**Background**
Children born without a right hand, but with a working elbow, need a light artificial forearm and hand that they can use at school. The product is a body-powered forearm prosthesis: bending the elbow closes the hand, and straightening it lets go. The maker sells to prosthetic clinics, which add the stump socket, lining and strap. It is a middle-priced aid.

**Goals**
- Hold a 1 kg load, and pinch objects of 7 to 20 mm between index finger and thumb with 4.9 N, a child's own grip.
- Need no more than the 3 N m that the child's elbow can give.
- Stay open for the first 20 degrees of elbow bending.
- Let the other hand turn the palm from up to down. It must stay put with 1 kg hung 40 mm off the forearm's axis.
- Let the clinic set each digit's closing separately, without dismantling the arm.
- Carry a paw-print decoration that cannot rub off.

**Constraints**
- 200 arms a year, with sizes that change from order to order.
- The child's elbow bends from straight to 120 degrees; the end stops must bear 3 N m.
- A fingertip must survive 30 N pushed backward or sideways.
- At most 200 g without socket, lining and strap.
- At most 300 mm from elbow axis to fingertip and 90 mm across the elbow, to pass a sleeve. The lined elbow inside is up to 45 mm wide.
- It must accept toy bricks (studs 4.8 mm across, 1.8 mm high, 8 mm pitch), 16 mm hook-and-loop tape, one M3 socket screw, and the maker's accessory foot, which needs a slot 18 mm wide and 3.2 mm high under lips 15 mm apart, with a 0.9 mm pip to click over.
- Sweat, sand and splashes; no oil near skin or clothes.
- The maker is a small workshop that prints and finishes plastic orthopaedic parts. It can pay for one or two small, simple moulds, and one fitter assembles each arm by hand.

---

**What the elbow must pay for**

1. **Load cases.** The fingertip pad lies 28 mm beyond the last finger joint, so a 4.9 N pinch needs 137 N mm there. The 30 N push gives 840 N mm at the same joint. A 1 kg load in the palm, 70 mm ahead of the wrist's flange, tilts the wrist with 0.69 N m. The elbow has 3 N m and 120 degrees to do everything.

2. **Layout.** A cuff on the upper arm is hinged on both sides to a hollow forearm. The forearm carries a turning hand with four fingers and a thumb, each of two links. Five cords run from cuff to fingertips. One shared cord with balancing bars in the palm is the alternative. The cords of index and middle finger reach the knuckles 14 mm apart, so a bar between them can yield 14 mm at most, while the neighbour of a finger that is blocked open still needs about 16 mm to close. Separate cords also give each digit its own setting.

**Winding and stretching the cords**

3. **The cuff's outer ear is the sheave.** It is 8 mm thick and has two grooves, because the thumb needs less cord. The thumb's cord runs at 6.4 mm radius and winds 13.4 mm in 120 degrees. The fingers' groove has an 8 mm floor radius set 2.2 mm off the axis, so its lever grows from about 8 to 10.5 mm and it winds about 20.6 mm. The first 4.0 mm is slack: at a mean lever of 8.4 mm, that is 27 degrees of free elbow. The next 60 degrees close index and thumb, and the last 33 squeeze.

4. **The cord is the overtravel spring.** A cord whose finger is blocked open must give 16.6 mm (20.6 less the slack). A coil spring with that stroke is longer than the 14 mm slider pocket and would more than double its length. Waxed nylon braid gives it for nothing.
   - Index and thumb have 0.8 mm braid, 4.8 N/mm over its length. The last 6.4 mm of winding puts 31 N mean in the index cord: about 40 N at the sheave and 24 N at the last joint, after estimated friction. With a 6 mm lever there, less 6 N mm for the return spring, the pinch is (24 × 6 − 6) / 28 = 4.9 N at best.
   - The other fingers have 0.6 mm braid, 2.7 N/mm. Closing all digits on a cup is then estimated at 2.6 N m at full bend. Thick cords throughout would add about 1 N m and pass the child's limit.
   - A blocked index finger loads its cord with 16.6 × 4.8 = 80 N mean, about 103 N at the sheave's end; a knotted 0.8 mm braid holds 140 N.

5. **Unequal elbow posts.** All cords pull on the outer side. At 3 N m and a 10 mm lever that is 300 N, 6.7 mm from the middle of the post's 6 mm seat. A 9 mm post presses the nylon at the seat's edge with 300/54 + 6 × 2010/(9 × 36) = 43 MPa; a 5 mm post would reach 77 MPa, beyond nylon's yield of about 48. Creep may use up the tenth left at 43, so a thicker post has to be worked out. The outer post is 9 mm aluminium, the inner one 5 mm stainless steel. Each stands 0.5 mm beyond its ear, so the screw tightens on the post and the joint stays free.

**Turning a hand with five cords through it**

6. **Cords on the wrist's axis.** At a 15 mm radius, half a turn would wrap a cord 47 mm round the 20 mm long wrist and pull √(47² + 20²) − 20 = 31 mm of it, more than the elbow winds. Through the centre it pulls almost none. A 4 × 2.5 mm PTFE tube lines the way there.

7. **A captive union nut.** The hand's 26 mm flange is held behind a 21 mm lip. Snapping the lip over would stretch it by 24%, so collar and palm are printed interlocked with 0.5 mm gaps. The collar squeezes a silicone washer from 4 to 3.2 mm, for about 65 N. With friction of 0.8 at 9.6 mm mean radius the wrist slips near 0.5 N m. An M2 screw locks the collar in one of 24 notches, 0.125 mm of travel apart; an M3 screw in a half-round track stops the hand at both ends.

**Fingers that open by themselves**

8. **Pins, not living hinges.** An 8 mm long nylon hinge 0.8 mm thick, bent 90 degrees, strains by 0.4/5.1 = 8% at every grip. Stainless 2.5 mm pins in acetal bushes run dry, and a torsion spring on each bush reopens the joint. Cords pass over lips of 2 mm radius, so they meet no sharp edge as a joint bends.

9. **Thumb and caps.** The thumb pinches with its outer joint on the open stop, so it does not buckle. Silicone caps with a ribbed pad give grip and cover the cord knots.

**Making**

- Cuff, forearm, palm, cover, collar, links and sliders: PA12, laser-sintered. Changing sizes at 200 a year rule out moulds for them. Powder needs ways out, so the forearm's channel has three slots to the inside and the palm a screwed hatch. Sintered holes come out small: the wrist's bore and the outer post's cup get extra clearance, while press seats, pin bores and the inner post's bearing are reamed.
- Caps: silicone, moulded in two small sizes, the only tooling.
- Posts, pins and bushes: turned from bar. Springs: wound wire. Washers: cut from sheet.
- Bought: PTFE tube, braid, M2, M3 and tapping screws, brass inserts and M2 nuts.

**Assembly and service**

1. Clear the powder, ream, paint with fits masked, set the inserts and push in the liner from the wrist.
2. Bond a nut on each adjusting screw, lay the pair into the cuff from inside and draw on the slider.
3. Fit the cuff over the forearm's ears with washers between. Push the posts out from inside; tighten the screws to 0.25 N m with threadlocker.
4. Build each digit, then pin it to the palm.
5. Lay in the friction washer, screw on the collar until the wrist holds, and fit the lock and stop screws.
6. Run each slider out, knot its cord to it and draw both back in. Lead the cord through with a wire and tie it under its cap. Set the thumb last, then close the palm.

For service, a slider runs right out for a new cord, and a key turns its screw from the free end.

**Check against the brief**

- 1 kg load: to be tested. Preload resists 65 N × 13 mm = 0.85 N m of wrist tilt against 0.69. With 1 kg in the grip, only about 25 degrees of bending, less a few for the arm's own weight, remain after contact before the child's limit; running the sliders in only delays contact.
- Pinch 4.9 N: to be tested. The estimate is 4.8 to 4.9 N with sliders centred, which leaves no margin. Running the index slider out 3 mm and the thumb's 2 mm should raise it to about 7 N, but leaves only about 7 degrees of free elbow. They are therefore to be set 0.8 and 0.5 mm out: about 4.8 + 2.2 × 0.8/3 = 5.4 N, with 3.2/8.4 rad = 22 degrees free.
- Objects of 7 to 20 mm: to be tested. They shift 5 to 8 mm as the grip tightens, and one near 10 mm may escape if friction rises or the thumb cord is too tight; the thumb's slider must then be run in.
- Elbow effort within 3 N m: missed with 1 kg in the grip, when it passes the limit after those 25 degrees. Softer cords would cost the pinch, so the buyer must say before release whether that much bending is enough. Closing on a cup is to be tested: the estimate is 2.6 N m, or 2.7 with the sliders set for the pinch.
- Open for 20 degrees: to be checked on each arm once its sliders are set for the pinch. The estimate is then 22, against 27 with sliders centred, and 0.3 mm less slack would use up the margin.
- Palm up to palm down: met, 180 degrees. Holding 0.39 N m: to be tested, about 0.5 expected.
- Separate setting: met, 3 mm each way.
- Elbow travel: met, 120 degrees. Stops at 3 N m: not shown. Sharing evenly, the lugs see about 20 MPa, but they throw about 180 N on the inner post. In the plain ear its seat would be 3.2 mm long, with the load 5.4 mm from the middle, and the sum used in decision 5 would give 180/16 + 6 × 972/(5 × 10.2) = 125 MPa at the nylon's edge. A boss inside the ear therefore makes the seat 3.5 mm deeper, 6.7 mm in all, which puts the load 7.15 mm from its middle: 180/33.5 + 6 × 1287/(5 × 44.9) = 40 MPa, under the yield of about 48. The inner lug alone would throw 3000/8.2 = 366 N on it, or 81 MPa, so the lugs must be fitted to land together or the inner post thickened.
- Fingertip push: to be tested. Backward, the last joint's pin seats see about 20 MPa; sideways is not worked out, nor is the knuckle, which takes up to 30 × 57.5 = 1725 N mm. Both must be before release.
- Mass: estimated 150 to 170 g, to be weighed.
- Length: met, 271 of 300 mm. Width: met, 80 of 90 mm over the screw heads. Room inside: met as drawn, 45.7 mm between the posts for 45; sintering may take most of the difference, so each forearm must be gauged.
- Bricks: drawn to size, studs 4.8 × 1.8 mm at 8 mm pitch, but sintered and painted studs must be tried with a brick and eased if tight. Tape: met, 17 mm slot for 16. Socket screw: met, 3.2 mm hole for M3. Accessory foot: drawn to size, 18 × 3.2 mm under lips 15 mm apart with a 0.9 mm pip, but the sintered slot may need easing to a sample foot.
- Paw prints: met, sunk 0.7 mm.
- Sweat, sand and splashes: to be tested. Every joint runs dry and none is sealed. The elbow screws, now blackened steel, must be stainless.
- Middle price: not costed.

The sliders are 13 mm long, which just houses screw and knot and leaves 2.2 mm standing out of the cuff when centred and 5.2 at most. At 22 mm they would stand 11 mm out and could catch a sleeve. Before release a sleeve must still be tried over them. The posts' noses have only 0.5 mm of wall round the thread, hence the low screw torque.

design.py (build123d, millimetres) builds the pieces and their assembly, and ends with product, the parts list, where each made piece names the folder of its shop programs. Its other words: bodies: what moves as one, the first standing still; joins: how the copies of a body hold; joints: a tree, each at 0 in the pose drawn; after: joints that move first; holds_by: the pair that keeps a setting, or hand, or load; flexible: thin and springy; stops: copies that meet at the end of a range; couples: gears, screws, belts and cables; springs: their two ends; cables: drawn only; order: each copy with the way it comes from, and how far; show: about six seconds of the product at work; stands: false if it is held, hung or bolted down; mounted: what a wall, door or bench holds; comes_out: pulls right out; in_place: wound, tied or threaded where it sits; carries: the load of its use; yearly: how many are made in a year; spec: the ratings, loads, sizes and flows of such a product; lead: screwed in along its way; tools: tool points with their payload. Part 1 of 2:

FILE: design.py
"""A child's right body-powered forearm prosthesis: bending the elbow winds five cords and closes the hand."""

import math
from collections import namedtuple
from functools import cache

from build123d import *

# Socket, lining and strap are fitted on the wearer; the arm has their screw hole and slots.
# Worn, the stump lifts the forearm through the socket while the strap holds the cuff to the upper arm.
# Lofted bodies are rows of (x, y from, y to, z from, z to, fullness); fullness 2 is an ellipse.

ELBOW_HEIGHT, ARM_PITCH, ARM_ROLL = 63.7, 8.9, 47
ELBOW_BENT, ELBOW_RANGE = 50, 120
WRIST_TURNED, WRIST_RANGE = 84, 90  # from thumb-up

# Elbow: X to the wrist, Y to the crook of the arm, Z along the axis to the outer side
EAR_T, EAR_GAP, EAR_R, EAR_RUN_OUT, CUFF_EAR_R = 4, 0.7, 10.8, 21, 11.6
SHROUD_GAP = 0.5  # round the sheave: less than a cord
# Each pivot: the outer faces of the forearm's ear and of the cuff's, its post's seat, head and foot, its washer, and where the cuff's
# stop lug begins. The cords pull on the outer one.
Pivot = namedtuple("Pivot", "side ear out d head_d z washer_d lug_r lug_z")
SHEAVE_PIVOT = Pivot(Rot(0, 0, 0), 29.5, 38.2, 9, 11, 22.7, 14, 7.4, 27)  # post, washer and lug
INNER_PIVOT = Pivot(Rot(180, 0, 0), 30.5, 37.4, 5, 6, 23, 10, 5.8, 28.5)  # post, washer and lug
PIVOTS = [SHEAVE_PIVOT, INNER_PIVOT]
SHEAVE_Z, PLAIN_EAR_Z = SHEAVE_PIVOT.ear + EAR_GAP, -INNER_PIVOT.ear - EAR_GAP  # the inner faces of the cuff's ears
POST_HEAD_H, POST_PLAY, POST_NOSE_D, POST_FREE = 0.8, 0.5, 4, 0.1  # the nose is an M3 binding post's barrel; the screw's head laps its bore
JOURNAL_END, JOURNAL_PLAY, NOSE_CLEARANCE = 36.2, 0.5, 0.6  # the sheave post runs in a blind cup of the cuff's ear, used as sintered, which leaves holes small
POST_BOSS_R = (7, 10)  # inside each ear; it lengthens the post's seat
POST_THREAD, POST_THREAD_DEPTH, POST_DRILL, POST_DRILL_DEPTH = 3, 7, 2.5, 8.2
ELBOW_SCREW_LENGTH = 6
WASHER_PLAY, WASHER_T = 0.3, 0.5  # the two leave 0.4 of end play
# The sheave's grooves: the floor's centre, radius, width and middle height, and the size of the guides that lead to and from it.
# Each floor is 0.6 or more wider than its cords. The fingers' lies off the axis: deep under the guard, and winding faster as the hand shuts.
Groove = namedtuple("Groove", "centre r w z guide_d")
FINGER_GROOVE, THUMB_GROOVE = Groove((2, 0.8), 8, 3.3, 35.45, 2.6), Groove((0, 0), 6, 1.4, 31.9, 1.8)
GROOVE_FLARE = 0.2  # of each wall, from floor to rim
SHEAVE_LIP_Z = FINGER_GROOVE.z + FINGER_GROOVE.w / 2 + GROOVE_FLARE
GUARD_IN, GUARD_OUT, GUARD_END = 9.9, 10.7, -46  # the wall that closes both grooves behind the elbow, as far as this bearing
RIDGE_FRONT = 12  # bearing of the ridge's front face
LUG_FROM, LUG_TO, LUG_R, LUG_PLAY, TRACK_R = 160, 200, 10.6, 0.4, 14  # the elbow's stops
EAR_PLATE = [(0, CUFF_EAR_R), (-13, CUFF_EAR_R), (-26, 0.6), (-26, -CUFF_EAR_R), (0, -CUFF_EAR_R)]
PLATE_ROLL = [(-27, 7.5), (-6, 0.5), (13, 0.5)]  # x and radius: the plate's rear edge rolls off into the band
LEAD_IN = 0.3

# Forearm
FOREARM_PROFILE = [(-2, 30), (16, 29.2), (34, 28.1), (64, 26.1), (80, 24.7), (94, 22.8), (112, 20.4), (125.5, 18.9)]
FOREARM_END, FOREARM_WALL, FOREARM_EDGE_R, BULKHEAD = FOREARM_PROFILE[-1][0], 2.5, 0.6, 3
REAR_EDGE = [(-1, -10), (5, -12.8), (9, -15.8), (12.3, -19.7), (14.3, -24), (15.3, -31)]
CROOK_EDGE = [(-1, 10), (12, 11.6), (22, 12.9), (32, 15), (38.5, 17.5), (43, 21), (45.5, 25), (46, 31)]
WINDOW_BASE, WINDOW_TIP = 35.4, 91.5
WINDOW_SIDE = [(34.5, 5.5), (32.5, 11), (31.4, 14.8), (34, 17), (45, 16.3), (57, 14.8), (69, 12.8), (79, 10.5), (87, 7), (90.6, 3.2)]
SOCKET_SCREW_X, SOCKET_SCREW_HOLE, SOCKET_NUT_FLATS, SOCKET_NUT_SUNK = 23.8, 3.2, 5.6, 1.2  # for an M3 nut
SOCKET_BOSS_R, SOCKET_BOSS_H = (7, 4), 0.6  # a low swelling round the nut's recess; its foot lies in the wall
RIDGE = [(1.5, -13.6, -10.4, 30.4, 34.4, 2.2), (4, -15.6, -5, 27.6, 36.6, 2.6), (12, -14.2, 4.4, 23.5, 37.9, 2.7),
         (19, -11.8, 6, 22, 35, 2.7), (26, -9.4, 5.4, 22, 31.2, 2.6), (33, -5.6, 3, 23, 27.4, 2.4)]
RIDGE_BLEND = 3
STUD_PITCH, STUD_D, STUD_H, STUD_EDGE_R = 8, 4.8, 1.8, 0.5  # toy-brick standard
PAD_X, PAD_Z, PAD_SLOPE, PAD_SIZE = 55.5, 28.5, 4, (23, 15)
MOUNT_X, MOUNT_Z, MOUNT_LENGTH, MOUNT_WIDTH, MOUNT_END_WIDTH, MOUNT_BLEND = 98.8, 26.7, 30, 24.4, 14.5, 7
MOUNT_HOLLOW_X, MOUNT_HOLLOW_SIZE = 102, (19, 12)  # inside the arm, under the platform
PIP_X, PIP_R, PIP_H, PIP_LENGTH = 102.3, 1.3, 0.9, 5  # the detent between the jaws
JAW_X, JAW_LENGTH, JAW_H, JAW_LIP, JAW_MOUTH, JAW_THROAT = 96.8, 14, 4.8, 1.6, 15, 18

# Wrist
COLLAR_SEAM, COLLAR_LENGTH, COLLAR_REAR_D, COLLAR_FRONT_D = 1, 20, 37.6, 33.5
POWDER_GAP = 0.5
COLLAR_END = FOREARM_END + COLLAR_LENGTH
COLLAR_FLOAT = 2 * POWDER_GAP  # one gap on each side of its lip while it is sintered
HAND_X = COLLAR_END + COLLAR_FLOAT
THREAD_D, THREAD_PITCH, THREAD_DEPTH, THREAD_PLAY, SPIGOT_LENGTH = 29, 3, 1.2, 0.3, 12.5
THREAD_DRAWN_UP = 0.27  # the play between the flanks that tightening takes up
FRICTION_D, FRICTION_BORE, FRICTION_T, FRICTION_SQUEEZED, FRICTION_RECESS_D = 21.5, 17, 4, 3.2, 24.4
FRICTION_PROUD = 0.2  # the washer is drawn free, so far into the flange and the rest of its squeeze into the recess
THRUST_GAP = 0.8  # between the flange and the spigot's rim: the collar can be taken up by six notches
FLANGE_D, FLANGE_T, NECK_D = 26, 3.5, 20
PILOT_BORE, PILOT_PLAY, PILOT_DEPTH, PILOT_END_GAP, HUB_WALL = 16, 0.5, 22, THRUST_GAP + 0.4, 1.6  # pilot and bore run as sintered
PASSAGE_EYE, PASSAGE_WAIST, PASSAGE_D, PASSAGE_FLARE, PASSAGE_EDGE_R = 3, 6.4, 11.5, 16, 3
SPIGOT_END = FOREARM_END + SPIGOT_LENGTH
FLANGE_X = SPIGOT_END + THRUST_GAP
CORD_EYE_X = SPIGOT_END - PILOT_DEPTH
WRIST_SCREWS_AT = 330  # bearing of the collar's lock and of the wrist's stop
LOCK_Z, LOCK_SEAT_R, LOCK_LENGTH, LOCK_INSERT_LENGTH = 7, 17.9, 5, 3
LOCK_NOTCHES, LOCK_NOTCH_SIZE, LOCK_TURNS = 24, (2.3, 4.2), 5  # a notch is 0.125 mm and 10 N on the friction washer
STOP_X, STOP_SEAT_R, STOP_D, STOP_LENGTH, STOP_HEAD_ROOM, STOP_BOSS_D = 121, 17.3, 3, 12, 6.2, 8.4
STOP_TRACK_R, STOP_TRACK_PLAY = 5, 0.4  # beyond the collar's take-up; it lets the collar out by three notches

# Cords: waxed nylon braid that stretches 18% before it breaks. That give is the drive's overtravel. Index and thumb, which pinch, have
# the thick one (280 N, 4.8 N/mm over this length); the other fingers have the thin one (160 N, 2.7 N/mm).
CORD_D, THIN_CORD_D, CHANNEL_D = 0.8, 0.6, 1.8
LIP_R, LIP_SET = 2, 0.3  # every mouth in the hand is rounded so; the round's centre lies just behind the joint's stop face
FAIRLEAD_ENTRY_D, FAIRLEAD_LENGTH, FAIRLEAD_SET = 3.4, 14, 0.6  # the palm's funnels, whose throats lie a little further back
LINER_D, LINER_BORE, LINER_PLAY = 4, 2.5, 0.5  # PTFE tube
LINER_START, LINER_END_X = 0.6, 119  # its shoulder lies at this share of the trunk's second leg; it ends inside the hand's pilot
TRUNK = [(7.8, -7.3, FINGER_GROOVE.z), (12.5, -5.5, FINGER_GROOVE.z), (29.5, -2.5, 25), (82, -1, 20.8), (107, 0, 0), (LINER_END_X, 0, 0)]  # the forearm's channel
THUMB_BRANCH = [(8.2, -4.3, THUMB_GROOVE.z), (13.5, -2.6, THUMB_GROOVE.z)]  # the thumb's own guide, which joins it at the liner
TRUNK_BEND, GUIDE_BEND, GUIDE_FLARE, TRUNK_RIB_D = 22, 8, 1.6, 6.8
TRUNK_SLOTS, TRUNK_SLOT_W = [(2, 0.12, 0.44), (2, 0.52, 0.84), (3, 0.27, 0.72)], 2.5  # leg, and the shares of it between which it is open

# Cuff: the upper arm runs along -X
CUFF_WALL, CUFF_EDGE_R = 3, 1
CUFF = [(-86, -31, 36, -29.6, 33.4, 2.05), (-60, -29.8, 35, -29.2, 33.3, 2.05), (-40, -28.8, 33, -29, 33.4, 2.05),
        (-26, -28.4, 30, -29.6, 33.8, 2.2), (-16, -28, 28, -33, 34.3, 2.7), (-6, -28, 28, -34.8, 34.6, 3.2), (14, -28, 28, -34.8, 34.6, 3.2)]
CUFF_TOP_X, CUFF_TOP_SLANT, CUFF_BAND_X, CUFF_NECK_Y, CUFF_FRONT_Y = -76, 7.5, -23.5, -15.5, 19.2
CUFF_WINDOW_AT, CUFF_WINDOW_SIZE, CUFF_WINDOW_R = (-47.5, 5.5), (28, 32), 9
CUFF_NECK_X, CUFF_FRONT_X = -26, -40  # the front edge slants between them
STRAP_SLOT_W = 3.2
INNER_SLOT = (-56.5, 14, 31, 22)  # x, y, length, lean
BAR_RIB = [(-76, 15.4, 17, -26.6, -25, 2), (-72, 15, 19.6, -29.4, -24, 3), (-43, 15, 19.6, -29, -23.6, 3), (-37, 13.6, 15.6, -26.6, -25, 2)]  # backs that slot's long bar
MOUTH_RIB = [(-70, 4, 8, 30.8, 32, 2), (-65, 1.5, 12.6, 28.8, 31.2, 3), (-45, 1.5, 12.6, 28.8, 31.2, 3), (-32, 1.5, 10, 28.8, 31.4, 3),
             (-27, 3.5, 6, 31.2, 32.2, 2)]  # under the sliders' mouths: it ties the pockets' walls and carries the strap's tab
OUTER_SLOT, STRAP_TAB = (-59.5, 15.8, 17, -25), (-47.5, 21.5)  # for 16 mm hook-and-loop tape; the bar lies beyond the sliders
HOUSING = [(-66.8, -12.5, 6.5, 24, 38.4, 4.5), (-64.5, -14.2, 7.8, 22.4, 39.8, 4.5), (-48, -14.6, 8, 22, 40, 4.5), (-31, -14.6, 8.2, 22, 40.2, 4.5),
           (-24, -13.4, 8, 23, 39.4, 4.2), (-17, -10.5, 7, 26, 37.6, 4)]
HOUSING_FRONT_Y, HOUSING_BLEND = 6, 2.5
HOUSING_FOOT = [(-70.3, HOUSING_FRONT_Y), (-70.3, -18), (-26, -18), (-17.5, -13.4), (-17.5, HOUSING_FRONT_Y)]

# Tensioners
SLIDER_SIDE, SLIDER_LENGTH, SLIDER_PLAY, SLIDER_PITCH = 5, 13, 0.4, 6.8
SLIDER_X, SLIDER_Y, SLIDER_Z = -34.5, -4.8, 35.2
SLIDER_CORNER_R = 1.2
KEEL_AT, KEEL_LENGTH, KEEL_W, KEEL_DEPTH, KEEL_PLAY = 4.5, 4, 2.8, 4.5, 0.3  # under the slider; the depth is from its axis
EYE_D, EYE_DEPTH, KNOT_ROOM, KNOT_SUNK = 1, 3.1, 3.5, 0.5  # the cord passes through the keel, and its stopper knot lies behind it
KEELWAY_W = KEEL_W + 2 * KEEL_PLAY
ADJUSTER_D, ADJUSTER_PITCH, ADJUSTER_LENGTH, ADJUSTER_OUT, ADJUSTER_BORE = 2, 0.4, 16, 7, 2.4
INSERT_WALL, INSERT_LENGTH = 0.5, 4
SLIDER_TRAVEL = 3  # each way
SLIDER_RANGE = [-SLIDER_TRAVEL, HOUSING_FRONT_Y - SLIDER_Y]  # from the pocket's floor to its mouth
POCKET_FLOOR_Y = SLIDER_Y - SLIDER_TRAVEL
NUT_FLATS, NUT_H, NUT_BEHIND, NUT_SLOT, NUT_PLAY = 4, 1.6, 6.4, 5.2, 0.3
GALLERY_Y, GALLERY_ROOF, GALLERY_W, GALLERY_END = -6.8, 32.6, 3, -13  # a groove under the sliders, open to the lining
TUNNEL = [(-31, GALLERY_Y, 31.5), (-28.5, GALLERY_Y, 31.5), (-20.5, GALLERY_Y, FINGER_GROOVE.z), (GALLERY_END, GALLERY_Y, FINGER_GROOVE.z)]  # lifts the fingers' cords to their groove
FEEDER_BEND = 3
GROOVE_ENTRY = [(GALLERY_END - 2, GALLERY_Y - 1.6), (-7, -GUARD_IN), (0, -GUARD_IN), (0, 0), (-2, GALLERY_Y + 1.6), (GALLERY_END - 2, GALLERY_Y + 1.6)]
GROOVE_RIM = [(0, -GUARD_OUT), (-5, -GUARD_OUT), (-8.5, -12.5), (14, -12.5), (14, 14), (0, 14)]  # where the grooves show

# Digit hinges: X along the link, Y along the pin, Z to the back. A bush through the tongue carries the return spring.
# wire, coil_r: the spring's; drawn: the angle between its legs as the hand lies; wound: how far it is then from free
Style = namedtuple("Style", "barrel_r tongue slot bush_d wire coil_r drawn wound")
KNUCKLE_HINGE = Style(4, 10, 5.9, 4, 0.6, 2.55, 10, 43)
OUTER_HINGE = Style(3.4, 7.4, 4.1, 3.6, 0.4, 2.25, 37.5, 115)  # 2.7 N mm open, 6.2 N mm and 1060 MPa shut
SPRING_TURNS, SPRING_GAP, SPRING_LEG = 8, 0.02, 6
JOINT_GAP = 0.3
SPUR_R, SPUR_W = 6.5, 7.2  # the spur is a knuckle's open stop
PIN_D, PIN_FREE, PIN_KNURL, PIN_CHAMFER = 2.5, 2.6, 1.8, 0.2
SPRING_BACK = 0.02  # by which nylon closes behind a drill or reamer
HINGE_PIN, SHORT_PIN, THUMB_PIN, KNUCKLE_PIN = 12.5, 11.5, 14.5, 29.5
LINK_BACK, LINK_OVERRUN, LITTLE_GIRTH = 4.8, 4.5, 0.87
FINGER_ROOT, FINGER_WAIST = (-6.5, 6.5, -8, LINK_BACK, 2.6), (-6.6, 6.6, -8.1, LINK_BACK, 2.3)
THUMB_ROOT, THUMB_WAIST = (-6.5, 6.5, -11.4, LINK_BACK, 2.6), (-6.1, 6.1, -9.5, LINK_BACK, 2.3)
SHOULDER_R = 0.4  # the links' edges at the outer joint
MIDDLE_SECTION, LITTLE_SECTION = (-6.5, 6.5, -7.5, 5.2, 3.4), (-6, 6, -6.7, 5.2, 3.4)  # at the outer joint; its back is the open stop

# Fingertip caps: X from the rim on the pad side
CAP = [(0, -6.1, 6.1, -7, 4.7, 2.4), (14, -5.8, 5.8, -6.3, 4.4, 2.3), (19, -5.3, 5.3, -5.8, 3.8, 2.2), (22.5, -4.5, 4.5, -4.9, 3, 2.1),
       (25, -3.3, 3.3, -3.8, 1.9, 2), (26.5, -1.8, 1.8, -2.5, 0.5, 2), (27, -0.5, 0.5, -1.4, -0.6, 2)]
CAP_LENGTH, NAIL_RIM, CAP_SIDE_Z = CAP[-1][0], CAP[1][0], -0.4
CORE = [(-1, -4.7, 4.7, -5.6, 3.3, 2.3), (14, -4.4, 4.4, -4.9, 3, 2.3), (19, -3.9, 3.9, -4.4, 2.4, 2.2), (22.5, -3, 3, -3.4, 1.5, 2.1),
        (24.5, -1.6, 1.6, -2.2, 0.3, 2)]
CORE_BEADS, BEAD_R = [(17, 2.1), (17, -4.1), (2, -5)], 1
TIE_X, TIE_Z, TIE_D, TIE_ROOM_D, TIE_ROOM_W = 7.5, -1.3, 4, 7.4, 3  # the bar to which the cord is tied with a round turn
TREAD_X, TREAD_PITCH, TREAD_COUNT, TREAD_DEPTH, TREAD_W = 18, 1.4, 8, 0.3, 0.5
NAIL_X, NAIL_W = 20.5, 6.4  # the nail's edge, across the back

# Hand: X to the fingers, Y to the thumb side, Z to the back
PALM = [(0, -16.6, 16.6, -16.6, 16.6, 2), (6, -20.6, 20.6, -16.4, 17, 2.1), (13, -24.8, 24.8, -15.8, 17.5, 2.2), (21, -27.6, 27.8, -14.5, 17.9, 2.4),
        (30, -29.8, 29.4, -12.6, 18.1, 2.6), (41, -31.6, 29.2, -9.6, 18, 2.8), (53, -33.2, 28.2, -5.6, 17.6, 3.3), (66, -34, 27.4, -2.5, 17, 4)]
PALM_WALL, PALM_ROOM_X0, PALM_ROOM_X1 = 2, 3, 48
HATCH, HATCH_SIDE, HATCH_R, HATCH_LEDGE, HATCH_PLAY = Pos(33, -4.5, -8.4) * Rot(0, -15, 0), 26, 8, 1.8, 0.2  # the cover's seat
COVER_SCREW_PITCH, COVER_SCREW_D, COVER_SCREW_LENGTH, COVER_GRIP = 18, 2.2, 6.5, 1.1
COVER_BOSS_D, COVER_BOSS_H, COVER_PILOT, COVER_HOLE, COVER_HEAD_ROOM = 5.4, 5.6, 1.7, 2.5, 4.6
HOOD_EDGE = [(60, 29), (62.2, 25), (64.2, 19.5), (62.8, 12.5), (64.2, 5.5), (62.2, -3.5), (64.2, -12), (62.7, -19), (63.8, -26), (62.5, -31.5), (60.5, -35)]
HOOD_EDGE_R = 1
PALM_CHIN = [(68, 8), (50, -10), (68, -10)]  # the bevel under the knuckles
THUMB_BOSS = [(-25, 2.5, 16, -16, -1, 2), (-15, -4.2, 13, -14.5, 3.6, 2.3), (-7, -6.9, 9.2, -11, 5.8, 2.5), (0, -7.5, 7.6, -10.6, SPUR_R, 2.8), (4.5, -7.5, 7.5, -10.6, SPUR_R, 2.8)]
THUMB_BLEND = 4
INNER_FINGER_Y, OUTER_FINGER_Y = 8.1, 22.1
BAY_W, BAY_R, BAY_DEPTH, BAY_ENTRY = 14.2, 4.5, 8.6, 40  # a finger goes in from so many degrees below

# Sunk paw prints, each at two coordinates and a heading
RELIEF = 0.7
PAW_HEEL = [(0.3, 0), (-0.5, 1.5), (-2, 2.2), (-3.2, 3.2), (-4.4, 2.2), (-3.8, 0)]
PAW_TOES, PAW_TOE = [(3.1, 1.4, 8), (0.9, 3.7, 22)], (1.9, 1)
PAW_CLAW = [(1.3, -0.5), (3, 0), (1.3, 0.5)]  # on hand and collar
PALM_PAWS = [(14.6, 3.9, 174), (27.6, 13, 174), (40.6, 5.8, 174), (53.4, 15.2, 174)]
COLLAR_PAWS = [(13.5, 154, -65), (7, 205, -55), (8, 88, -55), (13.5, 20, -65), (8, 290, -55)]
CUFF_PAWS = [(-54, -6.5, 100, 1.55), (-34, 0.5, 100, 1.15)]  # and a scale

# Digits. seat: the knuckle's frame in the hand with the digit open; inner, outer: the links' lengths;
# rest: the outer link's angle on its open stop. At knuckle and outer joint: bent, travel: degrees from the open stop; levers: the cord's
# with the links in line; they grow as the joint bends. A finger's outer joint is the stronger against a load on its tip, so that a pinch
# does not buckle. The thumb's is the weaker, so that it pinches with its tip on the open stop
Digit = namedtuple("Digit", "name seat inner outer girth rest bent travel levers groove", defaults=(37, 1, 0, (10, 37.5), (90, 100), (5.5, 3), FINGER_GROOVE))
KNUCKLE_AXIS = Pos(58.3, -3.1, 6.8) * Rot(2, 0, 0) * Rot(0, 0, -1)
THUMB_AXIS = Pos(22, 20, -23.5) * Rot(187, 0, 0) * Rot(0, 0, 1.5)
INDEX = Digit("index", KNUCKLE_AXIS * Pos(0, OUTER_FINGER_Y, 0) * Rot(0, -17.5, 0), 26)
MIDDLE = Digit("middle", KNUCKLE_AXIS * Pos(0, INNER_FINGER_Y, 0) * Rot(0, -8, 0), 29.5)
RING = Digit("ring", KNUCKLE_AXIS * Pos(0, -INNER_FINGER_Y, 0) * Rot(0, -10.5, 0), INDEX.inner)
LITTLE = Digit("little", KNUCKLE_AXIS * Pos(0, -OUTER_FINGER_Y, 0) * Rot(0, -18, 0), 20.5, 35, LITTLE_GIRTH)
THUMB = Digit("thumb", THUMB_AXIS * Rot(0, -54, 0), 22, 34, 1, 16, (15, 0), (60, 70), (8.3, 3), THUMB_GROOVE)
FINGERS = [INDEX, MIDDLE, RING, LITTLE]
DIGITS = [*FINGERS, THUMB]

UP = (Align.CENTER, Align.CENTER, Align.MIN)
DOWN = (Align.CENTER, Align.CENTER, Align.MAX)
AHEAD = (Align.MIN, Align.CENTER, Align.CENTER)


def polar(radius, degrees):
    return radius * math.cos(math.radians(degrees)), radius * math.sin(math.radians(degrees))


def fan(radius, start, end):
    """The corners of a sector about the origin."""
    return [(0, 0), *(polar(radius, start + (end - start) * k / 6) for k in range(7))]


def evened(rows, count):
    """Rows at even steps, on curves that pass through the given ones without overshoot."""
    steps = [math.hypot(b[0] - a[0], max(abs(v - u) for u, v in zip(a[1:5], b[1:5]))) for a, b in zip(rows, rows[1:])]
    rates = [[(v - u) / h for u, v in zip(a, b)] for a, b, h in zip(rows, rows[1:], steps)]
    slopes = [rates[0], *([2 * p * q / (p + q) if p * q > 0 else 0 for p, q in zip(a, b)] for a, b in zip(rates, rates[1:])), rates[-1]]
    for i in range(count):
        s, k = i * sum(steps) / (count - 1), 0
        while k < len(steps) - 1 and s > steps[k]:
            s, k = s - steps[k], k + 1
        t, h = s / steps[k], steps[k]
        yield [(1 + 2 * t) * (1 - t) ** 2 * a + t * (1 - t) ** 2 * h * p + t * t * (3 - 2 * t) * b + t * t * (t - 1) * h * q
               for a, b, p, q in zip(rows[k], rows[k + 1], slopes[k], slopes[k + 1])]


def outline(x, y0, y1, z0, z1, fullness):
    """The closed section of one row."""
    points = []
    for k in range(20):
        c, s = polar(1, 18 * k - 126)
        r = (abs(c) ** fullness + abs(s) ** fullness) ** (-1 / fullness)
        points.append(Vector(x, (y0 + y1 + (y1 - y0) * r * c) / 2, (z0 + z1 + (z1 - z0) * r * s) / 2))
    return Wire([Edge.make_spline(points, periodic=True, parameters=list(range(21)))])


def lofted(rows, wall=0.0, count=12):
    """A smooth solid through the rows, or the room that a wall leaves inside it."""
    rows = [(x, y0 + wall, y1 - wall, z0 + wall, z1 - wall, n) for x, y0, y1, z0, z1, n in rows]
    return Solid.make_loft([outline(*row) for row in evened(rows, count)])


def duct(points, d, bend=None):
    """A round rod or passage: straight, in straights and bends of one radius, or along a smooth curve."""
    with BuildPart() as part:
        with BuildLine() as way:
            if len(points) == 2:
                Line(*points)
            elif bend:
                FilletPolyline(*points, radius=bend)
            else:
                Spline(*points)
        path = way.wire()
        with BuildSketch(Plane(path @ 0, z_dir=path % 0)):
            Circle(d / 2)
        sweep(path=path)
    return part.part


def liner_way():
    """From the liner's shoulder along the forearm's outer wall and in to the wrist's axis."""
    corner = Vector(TRUNK[1])
    return [tuple(corner + (Vector(TRUNK[2]) - corner) * LINER_START), *TRUNK[2:]]


def trunk(d):
    return duct(liner_way(), d, TRUNK_BEND)


def guide_way(groove):
    """From a groove of the sheave, level with its middle, down to the liner."""
    return [*(THUMB_BRANCH if groove is THUMB_GROOVE else TRUNK[:2]), liner_way()[0]]


def guide(groove):
    """The flared passage that takes a groove's cords into the ridge"""
    mouth, corner, end = (Vector(spot) for spot in guide_way(groove))
    with BuildPart() as part:
        add(duct([mouth, corner, end + (end - corner).normalized()], groove.guide_d, GUIDE_BEND))
        with Locations(Plane(mouth, z_dir=corner - mouth)):
            Cone((groove.guide_d + GUIDE_FLARE) / 2, groove.guide_d / 2 - 0.1, 4.5, align=UP)
    return part.part


def trunk_slot(leg, start, end):
    """Opens a stretch of the channel to the inside of the arm, for blasting out the powder and easing the liner along"""
    a, b = Vector(TRUNK[leg]), Vector(TRUNK[leg + 1])
    along = (b - a).normalized()
    with BuildPart() as part:
        with BuildSketch(Plane(a + (b - a) * ((start + end) / 2), along, along.cross(along.cross(Vector(0, 0, 1))))):
            SlotOverall((b - a).length * (end - start), TRUNK_SLOT_W)
        extrude(amount=TRUNK_RIB_D)
    return part.part


def radial(x, radius):
    """On the underside of the wrist, Z pointing outward."""
    return Plane.YZ.offset(x).location * Rot(0, 0, WRIST_SCREWS_AT) * Pos(radius, 0, 0) * Rot(0, 90, 0)


def bore(d, z0, z1):
    """A hole along Z with a lead-in at both mouths."""
    r = d / 2
    with BuildPart() as part:
        with BuildSketch(Plane.XZ):
            Polygon((0, z0), (r + LEAD_IN, z0), (r, z0 + LEAD_IN), (r, z1 - LEAD_IN), (r + LEAD_IN, z1), (0, z1), align=None)
        revolve(axis=Axis.Z)
    return part.part


def paw_print(skin, plane, size=1.0, claws=False):
    """The five hollows of a paw print, sunk into the skin that lies under the plane; the toes point along its X."""
    with BuildSketch() as paw:
        with BuildLine():
            Spline(*PAW_HEEL, *((x, -y) for x, y in PAW_HEEL[-2:0:-1]), periodic=True)
        make_face()
        with Locations(*[Pos(x, side * y) * Rot(0, 0, side * splay) for x, y, splay in PAW_TOES for side in (1, -1)]):
            Ellipse(*PAW_TOE)
            if claws:
                Polygon(*PAW_CLAW, align=None)
        scale(by=size, about=(0, 0, 0))
    hollows = []
    for pad in paw.faces():
        above = plane.from_local_coords(pad.center())
        spot, normal = min(skin.find_intersection_points(Axis(above, -plane.z_dir)), key=lambda hit: (hit[0] - above).length)
        normal *= math.copysign(1, normal.dot(plane.z_dir))
        floor = Plane(spot - normal * RELIEF, plane.y_dir.cross(normal), normal)
        hollows.append(Solid.extrude(floor * pad.moved(Pos(-pad.center())), normal * 3 * RELIEF))
    return hollows


def skin_of(solid):
    return solid.faces().sort_by(SortBy.AREA)[-1]


def thread_grooves(open_r, root_r, shift):
    """The wrist thread's groove about Z, turn by turn."""
    wide, narrow = 0.41 * THREAD_PITCH, 0.15 * THREAD_PITCH
    with BuildPart() as turn:
        with BuildLine() as way:
            Helix(THREAD_PITCH, THREAD_PITCH, root_r)
        with BuildSketch(Plane.XZ):
            Polygon((open_r, -wide), (root_r, -narrow), (root_r, narrow), (open_r, wide), align=None)
        sweep(path=way.line, is_frenet=True)
    return [turn.part.moved(Pos(0, 0, (k + shift) * THREAD_PITCH) * Rot(0, 0, 25)) for k in range(-1, 5)]


def forearm_radius(x):
    (x0, r0), (x1, r1) = next((a, b) for a, b in zip(FOREARM_PROFILE, FOREARM_PROFILE[1:]) if x <= b[0])
    return r0 + (r1 - r0) * (x - x0) / (x1 - x0)


def wrist_spigot():
    """The threaded stub along Z onto which the collar screws, notched for the collar's lock"""
    r = THREAD_D / 2
    with BuildPart() as part:
        Cylinder(r, SPIGOT_LENGTH, align=UP)
        chamfer(part.edges().sort_by(Axis.Z)[-1], 1.5)
        for groove in thread_grooves(r + 0.1, r - THREAD_DEPTH, 0):
            add(groove, mode=Mode.SUBTRACT)
        with Locations((0, 0, LOCK_Z)):
            with PolarLocations(LOCK_SEAT_R - LOCK_LENGTH, LOCK_NOTCHES, WRIST_SCREWS_AT):
                Box(3, *LOCK_NOTCH_SIZE, align=AHEAD, mode=Mode.SUBTRACT)
        with Locations((0, 0, SPIGOT_LENGTH + THRUST_GAP)):
            Cylinder(FRICTION_RECESS_D / 2, FRICTION_SQUEEZED, align=DOWN, mode=Mode.SUBTRACT)
    return part.part


def mount_outline():
    """The barrel-shaped platform of the gadget mount."""
    x0, x1, end = MOUNT_X - MOUNT_LENGTH / 2, MOUNT_X + MOUNT_LENGTH / 2, MOUNT_END_WIDTH / 2
    with BuildSketch() as sketch:
        with BuildLine():
            for side in (1, -1):
                ThreePointArc((x0, side * end), (MOUNT_X, side * MOUNT_WIDTH / 2), (x1, side * end))
            for x in (x0, x1):
                Line((x, end), (x, -end))
        make_face()
        fillet(sketch.vertices(), 2)
    return sketch.sketch


def mount_jaws():
    """Two hooked jaws, under which a gadget's foot slides."""
    with BuildPart() as part:
        with BuildSketch(Plane.XY.offset(MOUNT_Z)):
            add(mount_outline())
            with Locations((JAW_X, 0)):
                Rectangle(JAW_LENGTH, 2 * MOUNT_WIDTH, mode=Mode.INTERSECT)
                Rectangle(JAW_LENGTH, JAW_MOUTH, mode=Mode.SUBTRACT)
        extrude(amount=JAW_H, dir=(0, 0, 1))
        fillet(part.edges().group_by(Axis.Z)[-1], 0.8)
        with Locations((JAW_X, 0, MOUNT_Z)):
            Box(JAW_LENGTH, JAW_THROAT, JAW_H - JAW_LIP, align=UP, mode=Mode.SUBTRACT)
    return part.part


def ear_sector(r0, r1, start, end, z0, z1):
    """A ring sector about the elbow's axis."""
    with BuildPart() as part:
        with BuildSketch(Plane.XY.offset(z0)):
            Circle(r1)
            Circle(r0, mode=Mode.SUBTRACT)
            Polygon(*fan(2 * r1, start, end), align=None, mode=Mode.INTERSECT)
        extrude(amount=z1 - z0, dir=(0, 0, 1))
    return part.part


def stud():
    with BuildPart() as part:
        Cylinder(STUD_D / 2, STUD_H, align=UP)
        fillet(part.edges().sort_by(Axis.Z)[-1], STUD_EDGE_R)
    return part.part


def socket_boss():
    with BuildPart() as part:
        Cone(*SOCKET_BOSS_R, SOCKET_NUT_SUNK + SOCKET_BOSS_H, align=UP)
        fillet(part.edges().sort_by(Axis.Z)[-1], 2)
    return part.part


@cache
def make_forearm():
    start, ridge = FOREARM_PROFILE[0][0], lofted(RIDGE)
    with BuildPart() as part:
        # tapered body
        with BuildSketch(Plane.XY):
            with BuildLine():
                Spline(*FOREARM_PROFILE)
                Polyline(FOREARM_PROFILE[-1], (FOREARM_END, 0), (start, 0), FOREARM_PROFILE[0])
            make_face()
        revolve(axis=Axis.X)
        # gadget mount, blended into the body
        with BuildSketch():
            add(mount_outline())
        extrude(amount=2 * MOUNT_Z, dir=(0, 0, 1))
        fillet(skin_of(part.part).inner_wires()[0].edges(), MOUNT_BLEND)
        with Locations((MOUNT_X, 0, MOUNT_Z)):
            Box(MOUNT_LENGTH + 10, 2 * MOUNT_WIDTH, 2 * MOUNT_Z, align=UP, mode=Mode.SUBTRACT)
        add(mount_jaws())
        with Locations((PIP_X, 0, MOUNT_Z + PIP_H - PIP_R)):
            Cylinder(PIP_R, PIP_LENGTH, rotation=(90, 0, 0))
        # the raised mouth of the cord channel, blended likewise
        add(ridge)
        fillet(skin_of(part.part).inner_wires().sort_by(Axis.X)[0].edges(), RIDGE_BLEND)
        # cut back behind the elbow and at its crook
        with BuildSketch():
            for edge in (REAR_EDGE, CROOK_EDGE):
                with BuildLine():
                    Spline(*edge)
                    Polyline(edge[-1], (-5, edge[-1][1]), (-5, edge[0][1]), edge[0])
                make_face()
        extrude(amount=40, both=True, mode=Mode.SUBTRACT)
        # the ridge's tail overhangs that edge; it shrouds the sheave, and at full flexion its front meets the cuff under the sheave's lip
        add(ridge)
        with BuildSketch(Plane.XY.offset(SHEAVE_PIVOT.ear - 0.2)):
            Circle(CUFF_EAR_R + SHROUD_GAP)
            Polygon(*fan(24, RIDGE_FRONT, 90), align=None)
        extrude(amount=10, mode=Mode.SUBTRACT)
        with Locations(Rot(0, 0, -ELBOW_RANGE) * Pos(0, 0, SHEAVE_LIP_Z - LUG_PLAY)):
            Box(4 * CUFF_EAR_R, 2 * (CUFF_EAR_R + LUG_PLAY), EAR_T, align=UP, mode=Mode.SUBTRACT)
        # flat ears that run out into the wall
        with Locations(*[pivot.side * Pos(0, 0, pivot.ear - EAR_T) for pivot in PIVOTS]):
            add(forearm_ear())
        # toy-brick pad, 2 x 3 studs
        with Locations(Pos(PAD_X, 0, PAD_Z) * Rot(0, PAD_SLOPE, 0)):
            Box(*PAD_SIZE, 6, align=DOWN)
            with GridLocations(STUD_PITCH, STUD_PITCH, 3, 2):
                add(stud())
        add(forearm_room(), mode=Mode.SUBTRACT)
        for pivot in PIVOTS:
            with Locations(pivot.side * Pos(0, 0, pivot.z)):
                Cone(*POST_BOSS_R, pivot.ear - EAR_T - pivot.z, align=UP)
        # window and socket screw
        with BuildSketch(Plane.XZ):
            with BuildLine():
                Spline((WINDOW_BASE, 0), *WINDOW_SIDE, (WINDOW_TIP, 0), *((x, -z) for x, z in WINDOW_SIDE[::-1]), periodic=True)
            make_face()
        extrude(amount=40, dir=(0, -1, 0), mode=Mode.SUBTRACT)
        fillet(max(skin_of(part.part).inner_wires(), key=lambda wire: wire.length).edges(), FOREARM_EDGE_R)
        socket_screw = Plane.XZ.offset(forearm_radius(SOCKET_SCREW_X) - SOCKET_NUT_SUNK) * Pos(SOCKET_SCREW_X, 0)
        add(socket_screw * socket_boss())
        with BuildSketch(socket_screw):
            RegularPolygon(SOCKET_NUT_FLATS / 2, 6, major_radius=False, rotation=30)
        extrude(amount=FOREARM_WALL, mode=Mode.SUBTRACT)
        with Locations(socket_screw):
            Hole(SOCKET_SCREW_HOLE / 2, 2 * FOREARM_WALL)
        # wrist spigot, with the bore in which the hand's pilot turns and the seat of its stop screw
        add(Plane.YZ.offset(FOREARM_END) * wrist_spigot())
        add(Plane.YZ * bore(PILOT_BORE, CORD_EYE_X, FLANGE_X - FRICTION_SQUEEZED), mode=Mode.SUBTRACT)
        with Locations(radial(STOP_X, STOP_SEAT_R)):
            Cylinder(STOP_HEAD_ROOM / 2, STOP_D, align=UP, mode=Mode.SUBTRACT)
            Cylinder(STOP_D / 2 + INSERT_WALL, INSERT_LENGTH + 1, align=DOWN, mode=Mode.SUBTRACT)
            Cylinder(STOP_D / 2 + 0.1, STOP_LENGTH, align=DOWN, mode=Mode.SUBTRACT)
        # the liner's channel, and a guide to it from each groove
        add(trunk(LINER_D + LINER_PLAY), mode=Mode.SUBTRACT)
        for groove in (FINGER_GROOVE, THUMB_GROOVE):
            add(guide(groove), mode=Mode.SUBTRACT)
        add([trunk_slot(*slot) for slot in TRUNK_SLOTS], mode=Mode.SUBTRACT)
        # tracks of the cuff's stop lugs, and seats of the posts
        for pivot, side in zip(PIVOTS, (1, -1)):
            add(ear_sector(pivot.lug_r - LUG_PLAY, TRACK_R, LUG_FROM - ELBOW_RANGE, LUG_TO, side * (pivot.lug_z - LUG_PLAY), side * (pivot.ear + EAR_GAP)), mode=Mode.SUBTRACT)
            with Locations(pivot.side):
                add(bore(pivot.d - SPRING_BACK, pivot.z + POST_HEAD_H, pivot.ear + EAR_GAP), mode=Mode.SUBTRACT)
                Cylinder(pivot.head_d / 2 + 0.2, pivot.z + POST_HEAD_H, align=UP, mode=Mode.SUBTRACT)
    return part.part


@cache
def forearm_ear():
    """Along Z from its inner face."""
    with BuildPart() as part:
        with BuildSketch(Plane.XZ) as side_view:
            Polygon((-EAR_R - 1, 0), (EAR_RUN_OUT, 0), (EAR_RUN_OUT, 1.4), (EAR_R, EAR_T), (-EAR_R - 1, EAR_T), align=None)
            fillet(side_view.vertices().sort_by_distance((EAR_R, EAR_T, 0))[0], 15)
        extrude(amount=EAR_R + 1, both=True)
        with BuildSketch():
            with BuildLine():
                ThreePointArc((0, EAR_R), (-EAR_R, 0), (0, -EAR_R))
                Spline((0, -EAR_R), (12, -9), (EAR_RUN_OUT - 0.5, 0), (12, 9), (0, EAR_R), tangents=[(1, 0), (-1, 0)])
            make_face()
        extrude(amount=40, dir=(0, 0, 1), mode=Mode.INTERSECT)
        fillet([edge for edge in part.edges() if edge.bounding_box().min.Z > 1], 1)
    return part.part


def forearm_room():
    """The hollow for the stump socket, less the rib that carries the cords and the hub of the wrist."""
    low, high = EAR_T - INNER_PIVOT.ear, SHEAVE_PIVOT.ear - EAR_T
    inside = [(x, r - FOREARM_WALL) for x, r in [(-6, 30.1), *FOREARM_PROFILE[1:-1]]]
    inside.append((FOREARM_END - BULKHEAD, forearm_radius(FOREARM_END - BULKHEAD) - FOREARM_WALL))
    with BuildPart() as part:
        with BuildSketch(Plane.XY):
            with BuildLine():
                Spline(*inside)
                Polyline(inside[-1], (inside[-1][0], 0), (inside[0][0], 0), inside[0])
            make_face()
        revolve(axis=Axis.X)
        with BuildSketch(Plane.XZ):
            Polygon((0, low - 2), (-8, low - 2), (-22, -19), (-22, 19), (-8, high + 2), (0, high + 2), align=None)
        revolve(axis=Axis.Z)
        with Locations((0, 0, low)):
            Box(400, 100, high - low, align=UP, mode=Mode.INTERSECT)
        with BuildSketch():
            with Locations((MOUNT_HOLLOW_X, 0)):
                RectangleRounded(*MOUNT_HOLLOW_SIZE, 4)
        extrude(amount=MOUNT_Z - FOREARM_WALL)
        add(trunk(TRUNK_RIB_D), mode=Mode.SUBTRACT)
        with Locations(Plane.YZ.offset(CORD_EYE_X - HUB_WALL)):
            Cylinder(PILOT_BORE / 2 + HUB_WALL, PILOT_DEPTH, align=UP, mode=Mode.SUBTRACT)
        with Locations(radial(STOP_X, 0)):
            Cylinder(STOP_BOSS_D / 2, COLLAR_REAR_D, align=UP, mode=Mode.SUBTRACT)
    return part.part


def make_liner():
    """PTFE tube with countersunk ends, pushed in from the wrist up to its shoulder; the hand's pilot keeps it there"""
    with BuildPart() as part:
        with BuildLine() as line:
            FilletPolyline(*liner_way(), radius=TRUNK_BEND)
        path = line.wire()
        with BuildSketch(Plane(path @ 0, z_dir=path % 0)):
            Circle(LINER_D / 2)
            Circle(LINER_BORE / 2, mode=Mode.SUBTRACT)
        sweep(path=path)
        chamfer([end.inner_wires()[0].edge() for end in part.faces().filter_by(GeomType.PLANE)], LEAD_IN)
    return part.part


def slider_x(k):
    return SLIDER_X - k * SLIDER_PITCH


def cuff_band():
    """The arch behind the upper arm, running out into both ears, with its window and strap slots."""
    room, ear = lofted(CUFF, CUFF_WALL, 16), CUFF_EAR_R - 0.3
    with BuildPart() as trim:
        for front, side in ((CUFF_FRONT_Y, -1), (STRAP_TAB[1], 1)):
            with BuildSketch() as side_view:
                with BuildLine():
                    Polyline((0, ear), (CUFF_NECK_X, ear), (CUFF_FRONT_X, front), (-90, front), (-90, -40), (CUFF_BAND_X, -40), (CUFF_BAND_X, -24))
                    Spline((CUFF_BAND_X, -24), (CUFF_BAND_X + 5, CUFF_NECK_Y), (0, -ear), tangents=[(0, 1), (1, 0)])
                    ThreePointArc((0, -ear), (ear, 0), (0, ear))
                make_face()
                fillet([v for v in side_view.vertices() if -50 < v.X < -20 and v.Y > 0], 15)
            extrude(amount=45, dir=(0, 0, side))
        split(bisect_by=Plane(Pos(CUFF_TOP_X, 0, 0) * Rot(0, 90 + CUFF_TOP_SLANT, 0)))
        for corner in ((CUFF_TOP_X, CUFF_FRONT_Y, -22), (CUFF_TOP_X, STRAP_TAB[1], 22)):
            fillet(trim.edges().sort_by_distance(corner)[0], 3)
    with BuildPart() as part:
        add(lofted(CUFF, 0, 16))
        add(trim.part, mode=Mode.INTERSECT)
        add(room, mode=Mode.SUBTRACT)
        with BuildSketch(Plane.XZ.offset(15)):
            with Locations(CUFF_WINDOW_AT):
                RectangleRounded(*CUFF_WINDOW_SIZE, CUFF_WINDOW_R)
        extrude(amount=30, mode=Mode.SUBTRACT)
        fillet([edge for face in part.faces().sort_by(SortBy.AREA)[-2:] for edge in face.edges()], CUFF_EDGE_R)
        add(lofted(MOUTH_RIB))
        # on the outer side the wall ends at the tensioner housing, but for the strap's tab
        with BuildSketch():
            (x, y), front = STRAP_TAB, HOUSING_FRONT_Y + 1
            Polygon((x - 3, y + 1), (x, y - 2), (x, front), (-24, front), (-14, 14.5), (-14, y + 1), align=None)
        extrude(amount=50, mode=Mode.SUBTRACT)
        add(lofted(BAR_RIB))
        for (x, y, length, lean), way in ((INNER_SLOT, -1), (OUTER_SLOT, 1)):
            with BuildSketch(Plane(Pos(x, y, 2 + way * 28) * Rot(lean, 0, 0))):
                RectangleRounded(length, STRAP_SLOT_W, 1)
            extrude(amount=4.5, both=True, mode=Mode.SUBTRACT)
        add([hollow for x, y, heading, size in CUFF_PAWS for hollow in paw_print(skin_of(room), Plane(Pos(x, y, -15) * Rot(0, 0, heading)), size)], mode=Mode.SUBTRACT)
    return part.part


def tensioner_housing():
    """Blended into a foot that lies within the cuff's wall."""
    body = lofted(HOUSING, count=24)
    with BuildPart() as part:
        add([body, lofted(CUFF, 0.1, 16)])
        with BuildSketch():
            Polygon(*HOUSING_FOOT, align=None)
        extrude(amount=50, mode=Mode.INTERSECT)
        foot = part.faces().filter_by(GeomType.BSPLINE).sort_by(SortBy.AREA)[0]
        fillet([edge for edge in foot.edges() if body.distance_to(edge @ 0.5) < 0.01], HOUSING_BLEND)
        add(lofted(CUFF, CUFF_WALL / 2, 16), mode=Mode.SUBTRACT)
    return part.part


def sheave_ear():
    """The flat plate on the outer ear, whose rim is the sheave."""
    with BuildPart() as part:
        with BuildSketch(Plane.XY.offset(SHEAVE_Z)) as plan:
            with BuildLine():
                Polyline(*EAR_PLATE)
                ThreePointArc((0, -CUFF_EAR_R), (CUFF_EAR_R, 0), (0, CUFF_EAR_R))
            make_face()
            fillet([v for v in plan.vertices() if v.X < -1], 6)
        extrude(amount=SHEAVE_PIVOT.out - SHEAVE_Z, dir=(0, 0, 1))
        fillet(part.edges().group_by(Axis.Z)[-1], 0.6)
        for x, radius in PLATE_ROLL:
            with BuildSketch(Plane.YZ.offset(x)):
                with Locations((-CUFF_EAR_R - 0.1, SHEAVE_PIVOT.out + 0.1)):
                    RectangleRounded(40, 40, radius, align=(Align.MIN, Align.MAX))
        loft(ruled=True, mode=Mode.INTERSECT)
    return part.part


def plain_ear():
    """The round boss on the inner ear."""
    with BuildPart() as part:
        with Locations((0, 0, PLAIN_EAR_Z)):
            Cylinder(EAR_R, INNER_PIVOT.out + PLAIN_EAR_Z, align=DOWN)
        fillet(part.edges().sort_by(Axis.Z)[0], 2)
    return part.part


def sheave_groove(groove):
    """A flared groove. Behind the elbow it runs as a closed passage under the guard, which the forearm's ridge laps while the cords are slack."""
    floor, mouth, rim = groove.w / 2, groove.w / 2 + GROOVE_FLARE, CUFF_EAR_R + SHROUD_GAP - math.hypot(*groove.centre)
    wall = [(groove.r, floor), (rim, mouth), (3 * CUFF_EAR_R, mouth)]
    with BuildPart() as part:
        with BuildSketch(Plane((*groove.centre, groove.z), x_dir=(-1, 1, 0), z_dir=(1, 1, 0))):
            Polygon(*wall, *((r, -z) for r, z in wall[::-1]), align=None)
        revolve(axis=Axis((*groove.centre, 0), (0, 0, 1)))
        with BuildSketch(Plane.XY.offset(groove.z)):
            Polygon(*GROOVE_RIM, align=None)
            Circle(GUARD_OUT, mode=Mode.SUBTRACT)
            Polygon(*fan(CUFF_EAR_R, GUARD_END, 90), align=None)
            Polygon(*GROOVE_ENTRY, align=None)
            with BuildLine():
                CenterArc((0, 0), GUARD_IN, -90, 90)
                Polyline((GUARD_IN, 0), (0, 0), (0, -GUARD_IN))
            make_face()
        extrude(amount=groove.w, both=True, mode=Mode.INTERSECT)
    return part.part

def gallery():
    """The open groove that gathers the cords; each turns into it round a corner of its slider's keelway"""
    start, edge = slider_x(len(DIGITS) - 1) - KEELWAY_W / 2, GALLERY_Y + GALLERY_W / 2
    with BuildPart() as part:
        with BuildSketch(Plane.XY.offset(GALLERY_ROOF)) as plan:
            with Locations((start, edge)):
                Rectangle(GALLERY_END - start, GALLERY_W, align=(Align.MIN, Align.MAX))
            with Locations(*[(slider_x(k), edge) for k in range(len(DIGITS))]):
                Rectangle(KEELWAY_W, SLIDER_Y + ADJUSTER_LENGTH - ADJUSTER_OUT + SLIDER_PLAY - edge, align=(Align.CENTER, Align.MIN))
            fillet([plan.vertices().sort_by_distance((slider_x(k) + KEELWAY_W / 2, edge, 0))[0] for k in range(len(DIGITS))], FEEDER_BEND)
        extrude(amount=2 * CUFF_WALL, dir=(0, 0, -1))
    return part.part


@cache
def make_cuff():
    pocket = SLIDER_SIDE + SLIDER_PLAY
    with BuildPart() as part:
        add(cuff_band())
        add(tensioner_housing())
        add([sheave_ear(), plain_ear()])
        # room for the forearm's ears, and for the ridge as far as the flexion stop
        with Locations((0, 0, PLAIN_EAR_Z)):
            Cylinder(CUFF_EAR_R + 2.5, SHEAVE_Z - PLAIN_EAR_Z, align=UP, mode=Mode.SUBTRACT)
        with BuildSketch():
            Polygon(*fan(25, 80, RIDGE_FRONT + ELBOW_RANGE), align=None)
            Circle(CUFF_EAR_R, mode=Mode.SUBTRACT)
        extrude(amount=SHEAVE_LIP_Z, mode=Mode.SUBTRACT)
        add([ear_sector(pivot.lug_r, LUG_R, LUG_FROM, LUG_TO, side * pivot.lug_z, side * (pivot.ear + EAR_GAP + 0.5)) for pivot, side in zip(PIVOTS, (1, -1))])
        # the sheave: four finger cords lie side by side, the thumb's in a deeper groove that winds less
        for groove in (FINGER_GROOVE, THUMB_GROOVE):
            add(sheave_groove(groove), mode=Mode.SUBTRACT)
        # five pockets, each with a keelway out through its mouth, and the gallery that leads their cords to the sheave
        for start, width, depth, corner_r, align in ((POCKET_FLOOR_Y, pocket, pocket, SLIDER_CORNER_R, Align.CENTER),
                                                     (GALLERY_Y, KEELWAY_W, KEEL_DEPTH + KEEL_PLAY, LEAD_IN, Align.MAX)):
            with BuildSketch(Plane.XZ.offset(-start)):
                with Locations(*[(slider_x(k), SLIDER_Z) for k in range(len(DIGITS))]):
                    RectangleRounded(width, depth, corner_r, align=(Align.CENTER, align))
            extrude(amount=-2 * SLIDER_LENGTH, mode=Mode.SUBTRACT)
        add(gallery(), mode=Mode.SUBTRACT)
        add(duct(TUNNEL, FINGER_GROOVE.guide_d, GUIDE_BEND), mode=Mode.SUBTRACT)
        # T-slots, open to the lining, into which each screw is laid with its thrust nut on it
        for width, behind, length in ((ADJUSTER_BORE, ADJUSTER_OUT + 0.6, ADJUSTER_LENGTH + 1), (NUT_SLOT, NUT_BEHIND, NUT_H + NUT_PLAY)):
            with BuildSketch(Plane.XZ.offset(behind - SLIDER_Y)):
                with Locations(*[(slider_x(k), SLIDER_Z - SLIDER_SIDE) for k in range(len(DIGITS))]):
                    SlotCenterToCenter(2 * SLIDER_SIDE, width, rotation=90)
            extrude(amount=length, dir=(0, 1, 0), mode=Mode.SUBTRACT)
        # bearings of the posts
        with BuildSketch(Plane.XZ):
            cup, floor, nose = (SHEAVE_PIVOT.d - POST_FREE + JOURNAL_PLAY) / 2, JOURNAL_END + POST_PLAY, (POST_NOSE_D + NOSE_CLEARANCE) / 2
            Polygon((0, SHEAVE_Z), (cup + LEAD_IN, SHEAVE_Z), (cup, SHEAVE_Z + LEAD_IN), (cup, floor), (nose, floor), (nose, SHEAVE_PIVOT.out), (0, SHEAVE_PIVOT.out), align=None)
        revolve(axis=Axis.Z, mode=Mode.SUBTRACT)
        add(bore(POST_NOSE_D + POST_FREE - SPRING_BACK, -INNER_PIVOT.out - POST_PLAY, PLAIN_EAR_Z), mode=Mode.SUBTRACT)
    return part.part


@cache
def make_tensioner_slider():
    """Along Z from its inner end. The captive screw inside it jacks it out against the cord."""
    with BuildPart() as part:
        with BuildSketch():
            RectangleRounded(SLIDER_SIDE, SLIDER_SIDE, SLIDER_CORNER_R)
        extrude(amount=SLIDER_LENGTH)
        fillet(part.edges().group_by(Axis.Z)[-1], 0.8)
        chamfer(part.edges().group_by(Axis.Z)[0], LEAD_IN)
        # the keel with the cord's eye, and the bed of its knot
        with BuildSketch(Plane.XY.offset(KEEL_AT)):
            RectangleRounded(KEEL_W, KEEL_DEPTH, 0.8, align=(Align.CENTER, Align.MIN))
            with Locations((0, EYE_DEPTH)):
                Circle((EYE_D - SPRING_BACK) / 2, mode=Mode.SUBTRACT)
        extrude(amount=KEEL_LENGTH)
        with Locations((0, SLIDER_SIDE / 2 - KNOT_SUNK + KEEL_W / 2, KEEL_AT + KEEL_LENGTH)):
            Cylinder(KEEL_W / 2, KNOT_ROOM, align=UP, mode=Mode.SUBTRACT)
        # the key reaches the screw from the free end
        Hole(ADJUSTER_BORE / 2)
        Cylinder(ADJUSTER_D / 2 + INSERT_WALL, INSERT_LENGTH, align=UP, mode=Mode.SUBTRACT)
    return part.part


@cache
def make_wrist_collar():
    """A union nut along Z, sintered round the palm's neck in the same build. It stands clear of the forearm, so that it can be taken up."""
    crest = THREAD_D / 2 - THREAD_DEPTH + THREAD_PLAY
    root, lip = THREAD_D / 2 + THREAD_PLAY, NECK_D / 2 + POWDER_GAP
    lip_z = FLANGE_X + FLANGE_T - FOREARM_END
    with BuildPart() as part:
        with BuildSketch(Plane.XZ):
            Polygon((root + LEAD_IN, COLLAR_SEAM), (COLLAR_REAR_D / 2, COLLAR_SEAM), (COLLAR_FRONT_D / 2, COLLAR_LENGTH),
                    (lip, COLLAR_LENGTH), (lip, lip_z), (crest, lip_z), (crest, COLLAR_SEAM + 1.5), align=None)
        revolve(axis=Axis.Z)
        skin = skin_of(part.part)
        for groove in thread_grooves(crest - 0.1, root, THREAD_DRAWN_UP / THREAD_PITCH - 0.5)[1:]:
            add(groove, mode=Mode.SUBTRACT)
        with Locations(Rot(0, 0, WRIST_SCREWS_AT) * Pos(0, 0, LOCK_Z) * Rot(0, 90, 0)):
            Cylinder(ADJUSTER_D / 2 + INSERT_WALL, COLLAR_REAR_D, align=UP, mode=Mode.SUBTRACT)
        for z, bearing, heading in COLLAR_PAWS:
            above = Plane((*polar(COLLAR_REAR_D, bearing), z), (0, 0, 1), (*polar(1, bearing), 0))
            add(paw_print(skin, Plane(above.location * Rot(0, 0, -heading)), claws=True), mode=Mode.SUBTRACT)
    return part.part


def spring_pocket(style, way):
    """Room for a spring's coil and for the leg that points along way * X"""
    roof = style.coil_r + style.wire / 2
    with BuildPart() as part:
        with BuildSketch(Plane.XZ):
            Circle(roof + 0.35)
            end = way * (SPRING_LEG + 1)
            Polygon(*[(0, -roof), (end, roof - 1.3), (end, roof), (0, roof)][::way], align=None)
        extrude(amount=style.slot / 2, both=True)
    return part.part


# One joint of a digit, with the angles between its links: on the open stop, as the hand lies, and shut
Flexion = namedtuple("Flexion", "style open drawn shut lever")


def knuckle_of(digit):
    return Flexion(KNUCKLE_HINGE, 0, digit.bent[0], digit.travel[0], digit.levers[0])


def outer_joint_of(digit):
    return Flexion(OUTER_HINGE, digit.rest, digit.rest + digit.bent[1], digit.rest + digit.travel[1], digit.levers[1])


def lip(joint, way, x=0.0):
    """The centre of the round over which the cord leaves a link, ahead of the pin at x or behind it."""
    depth = joint.lever + CORD_D / 2 + LIP_R
    return Vector(x + way * (depth * math.tan(math.radians(joint.shut / 2)) + LIP_SET), 0, -depth)


def cord_channel(rear, front, end):
    """From a link's pin to x = end. Its floor runs over the lips with these centres, so the cord meets no edge at any angle"""
    roof, run = LIP_R + CHANNEL_D, front - rear
    with BuildPart() as part:
        with BuildSketch(Plane.XZ):
            with BuildLine():
                FilletPolyline((0, rear.Z + roof), (rear.X - 1, rear.Z + roof), (front.X - 1, front.Z + roof), (end, front.Z + roof), radius=roof)
                Polyline((end, front.Z + roof), (end, front.Z - LIP_R), (front.X, front.Z), (rear.X, rear.Z), (0, rear.Z - LIP_R), (0, rear.Z + roof))
            make_face()
            with Locations((rear.X + run.X / 2, rear.Z + run.Z / 2)):
                SlotCenterToCenter(run.length, 2 * LIP_R, rotation=math.degrees(math.atan2(run.Z, run.X)), mode=Mode.SUBTRACT)
        extrude(amount=CHANNEL_D / 2, both=True)
    return part.part


def fork_waste(joint, within=None):
    """What is taken from the end of a link, or from the palm, to leave two cheeks and both stops."""
    style = joint.style
    with BuildPart() as part:
        with BuildSketch(Plane.XZ):
            Polygon(*fan(30, -90 - joint.shut / 2, 90 - joint.open / 2), align=None)
            Circle(style.barrel_r, mode=Mode.SUBTRACT)
        extrude(amount=12, both=True)
        if within:
            add(within, mode=Mode.INTERSECT)
        with BuildSketch(Plane.XZ):
            Circle(style.barrel_r + JOINT_GAP)
        extrude(amount=style.tongue / 2 + JOINT_GAP, both=True)
        add(spring_pocket(style, -1), rotation=(0, joint.drawn - style.drawn, 0))
    return part.part


@cache
def tongue_waste(joint):
    """What is taken from the root of a link to leave a tongue, slotted for the spring and bored for its bush."""
    style, behind = joint.style, (90 + joint.open / 2, 270 + joint.shut / 2)
    with BuildPart() as part:
        with BuildSketch(Plane.XZ):
            Polygon(*fan(30, *behind), align=None)
            Circle(style.barrel_r, mode=Mode.SUBTRACT)
        extrude(amount=12, both=True)
        for side in (1, -1):
            with BuildSketch(Plane.XZ.offset(side * style.tongue / 2)):
                Circle(style.barrel_r + JOINT_GAP)
            extrude(amount=side * 6)
        with BuildSketch(Plane.XZ):
            Polygon(*fan(6, *behind), align=None)
        extrude(amount=style.slot / 2, both=True)
        add(spring_pocket(style, 1))
        add(Plane.XZ * bore(style.bush_d - SPRING_BACK, -style.tongue / 2, style.tongue / 2))
    return part.part


def slimmed(rows, girth, shift=0.0):
    """Rows of a slimmer digit, moved along X; the back keeps its height over the pin."""
    return [(x + shift, y0 * girth, y1 * girth, z1 + (z0 - z1) * (1 + girth) / 2, z1, n) for x, y0, y1, z0, z1, n in rows]


def spur(gap=0.0):
    """The stop on the back of a knuckle, or with a gap the room in which it swings under the hood"""
    with BuildPart() as part:
        with BuildSketch(Plane.XZ):
            Circle(SPUR_R + gap)
            Polygon(*fan(2 * SPUR_R, 30, 90 if gap else 105), align=None, mode=Mode.INTERSECT)
        extrude(amount=SPUR_W / 2 + gap, both=True)
        fillet(part.edges().filter_by(GeomType.CIRCLE), 0.8)
    return part.part


def pin_hole(length):
    """The tight bore along Y of a fork, with a lead-in beyond each end of its pin."""
    r, end = (PIN_D - SPRING_BACK) / 2, length / 2
    half = [(r, end - PIN_CHAMFER), (r + LEAD_IN, end - PIN_CHAMFER + LEAD_IN), (r + LEAD_IN, end + 3), (0, end + 3)]
    with BuildPart() as part:
        with BuildSketch():
            Polygon(*half, *((x, -y) for x, y in half[::-1]), align=None)
        revolve(axis=Axis.Y)
    return part.part


def joint_section(digit):
    return LITTLE_SECTION if digit is LITTLE else MIDDLE_SECTION


def link_lips(digit):
    return [lip(knuckle_of(digit), 1), lip(outer_joint_of(digit), -1, digit.inner)]
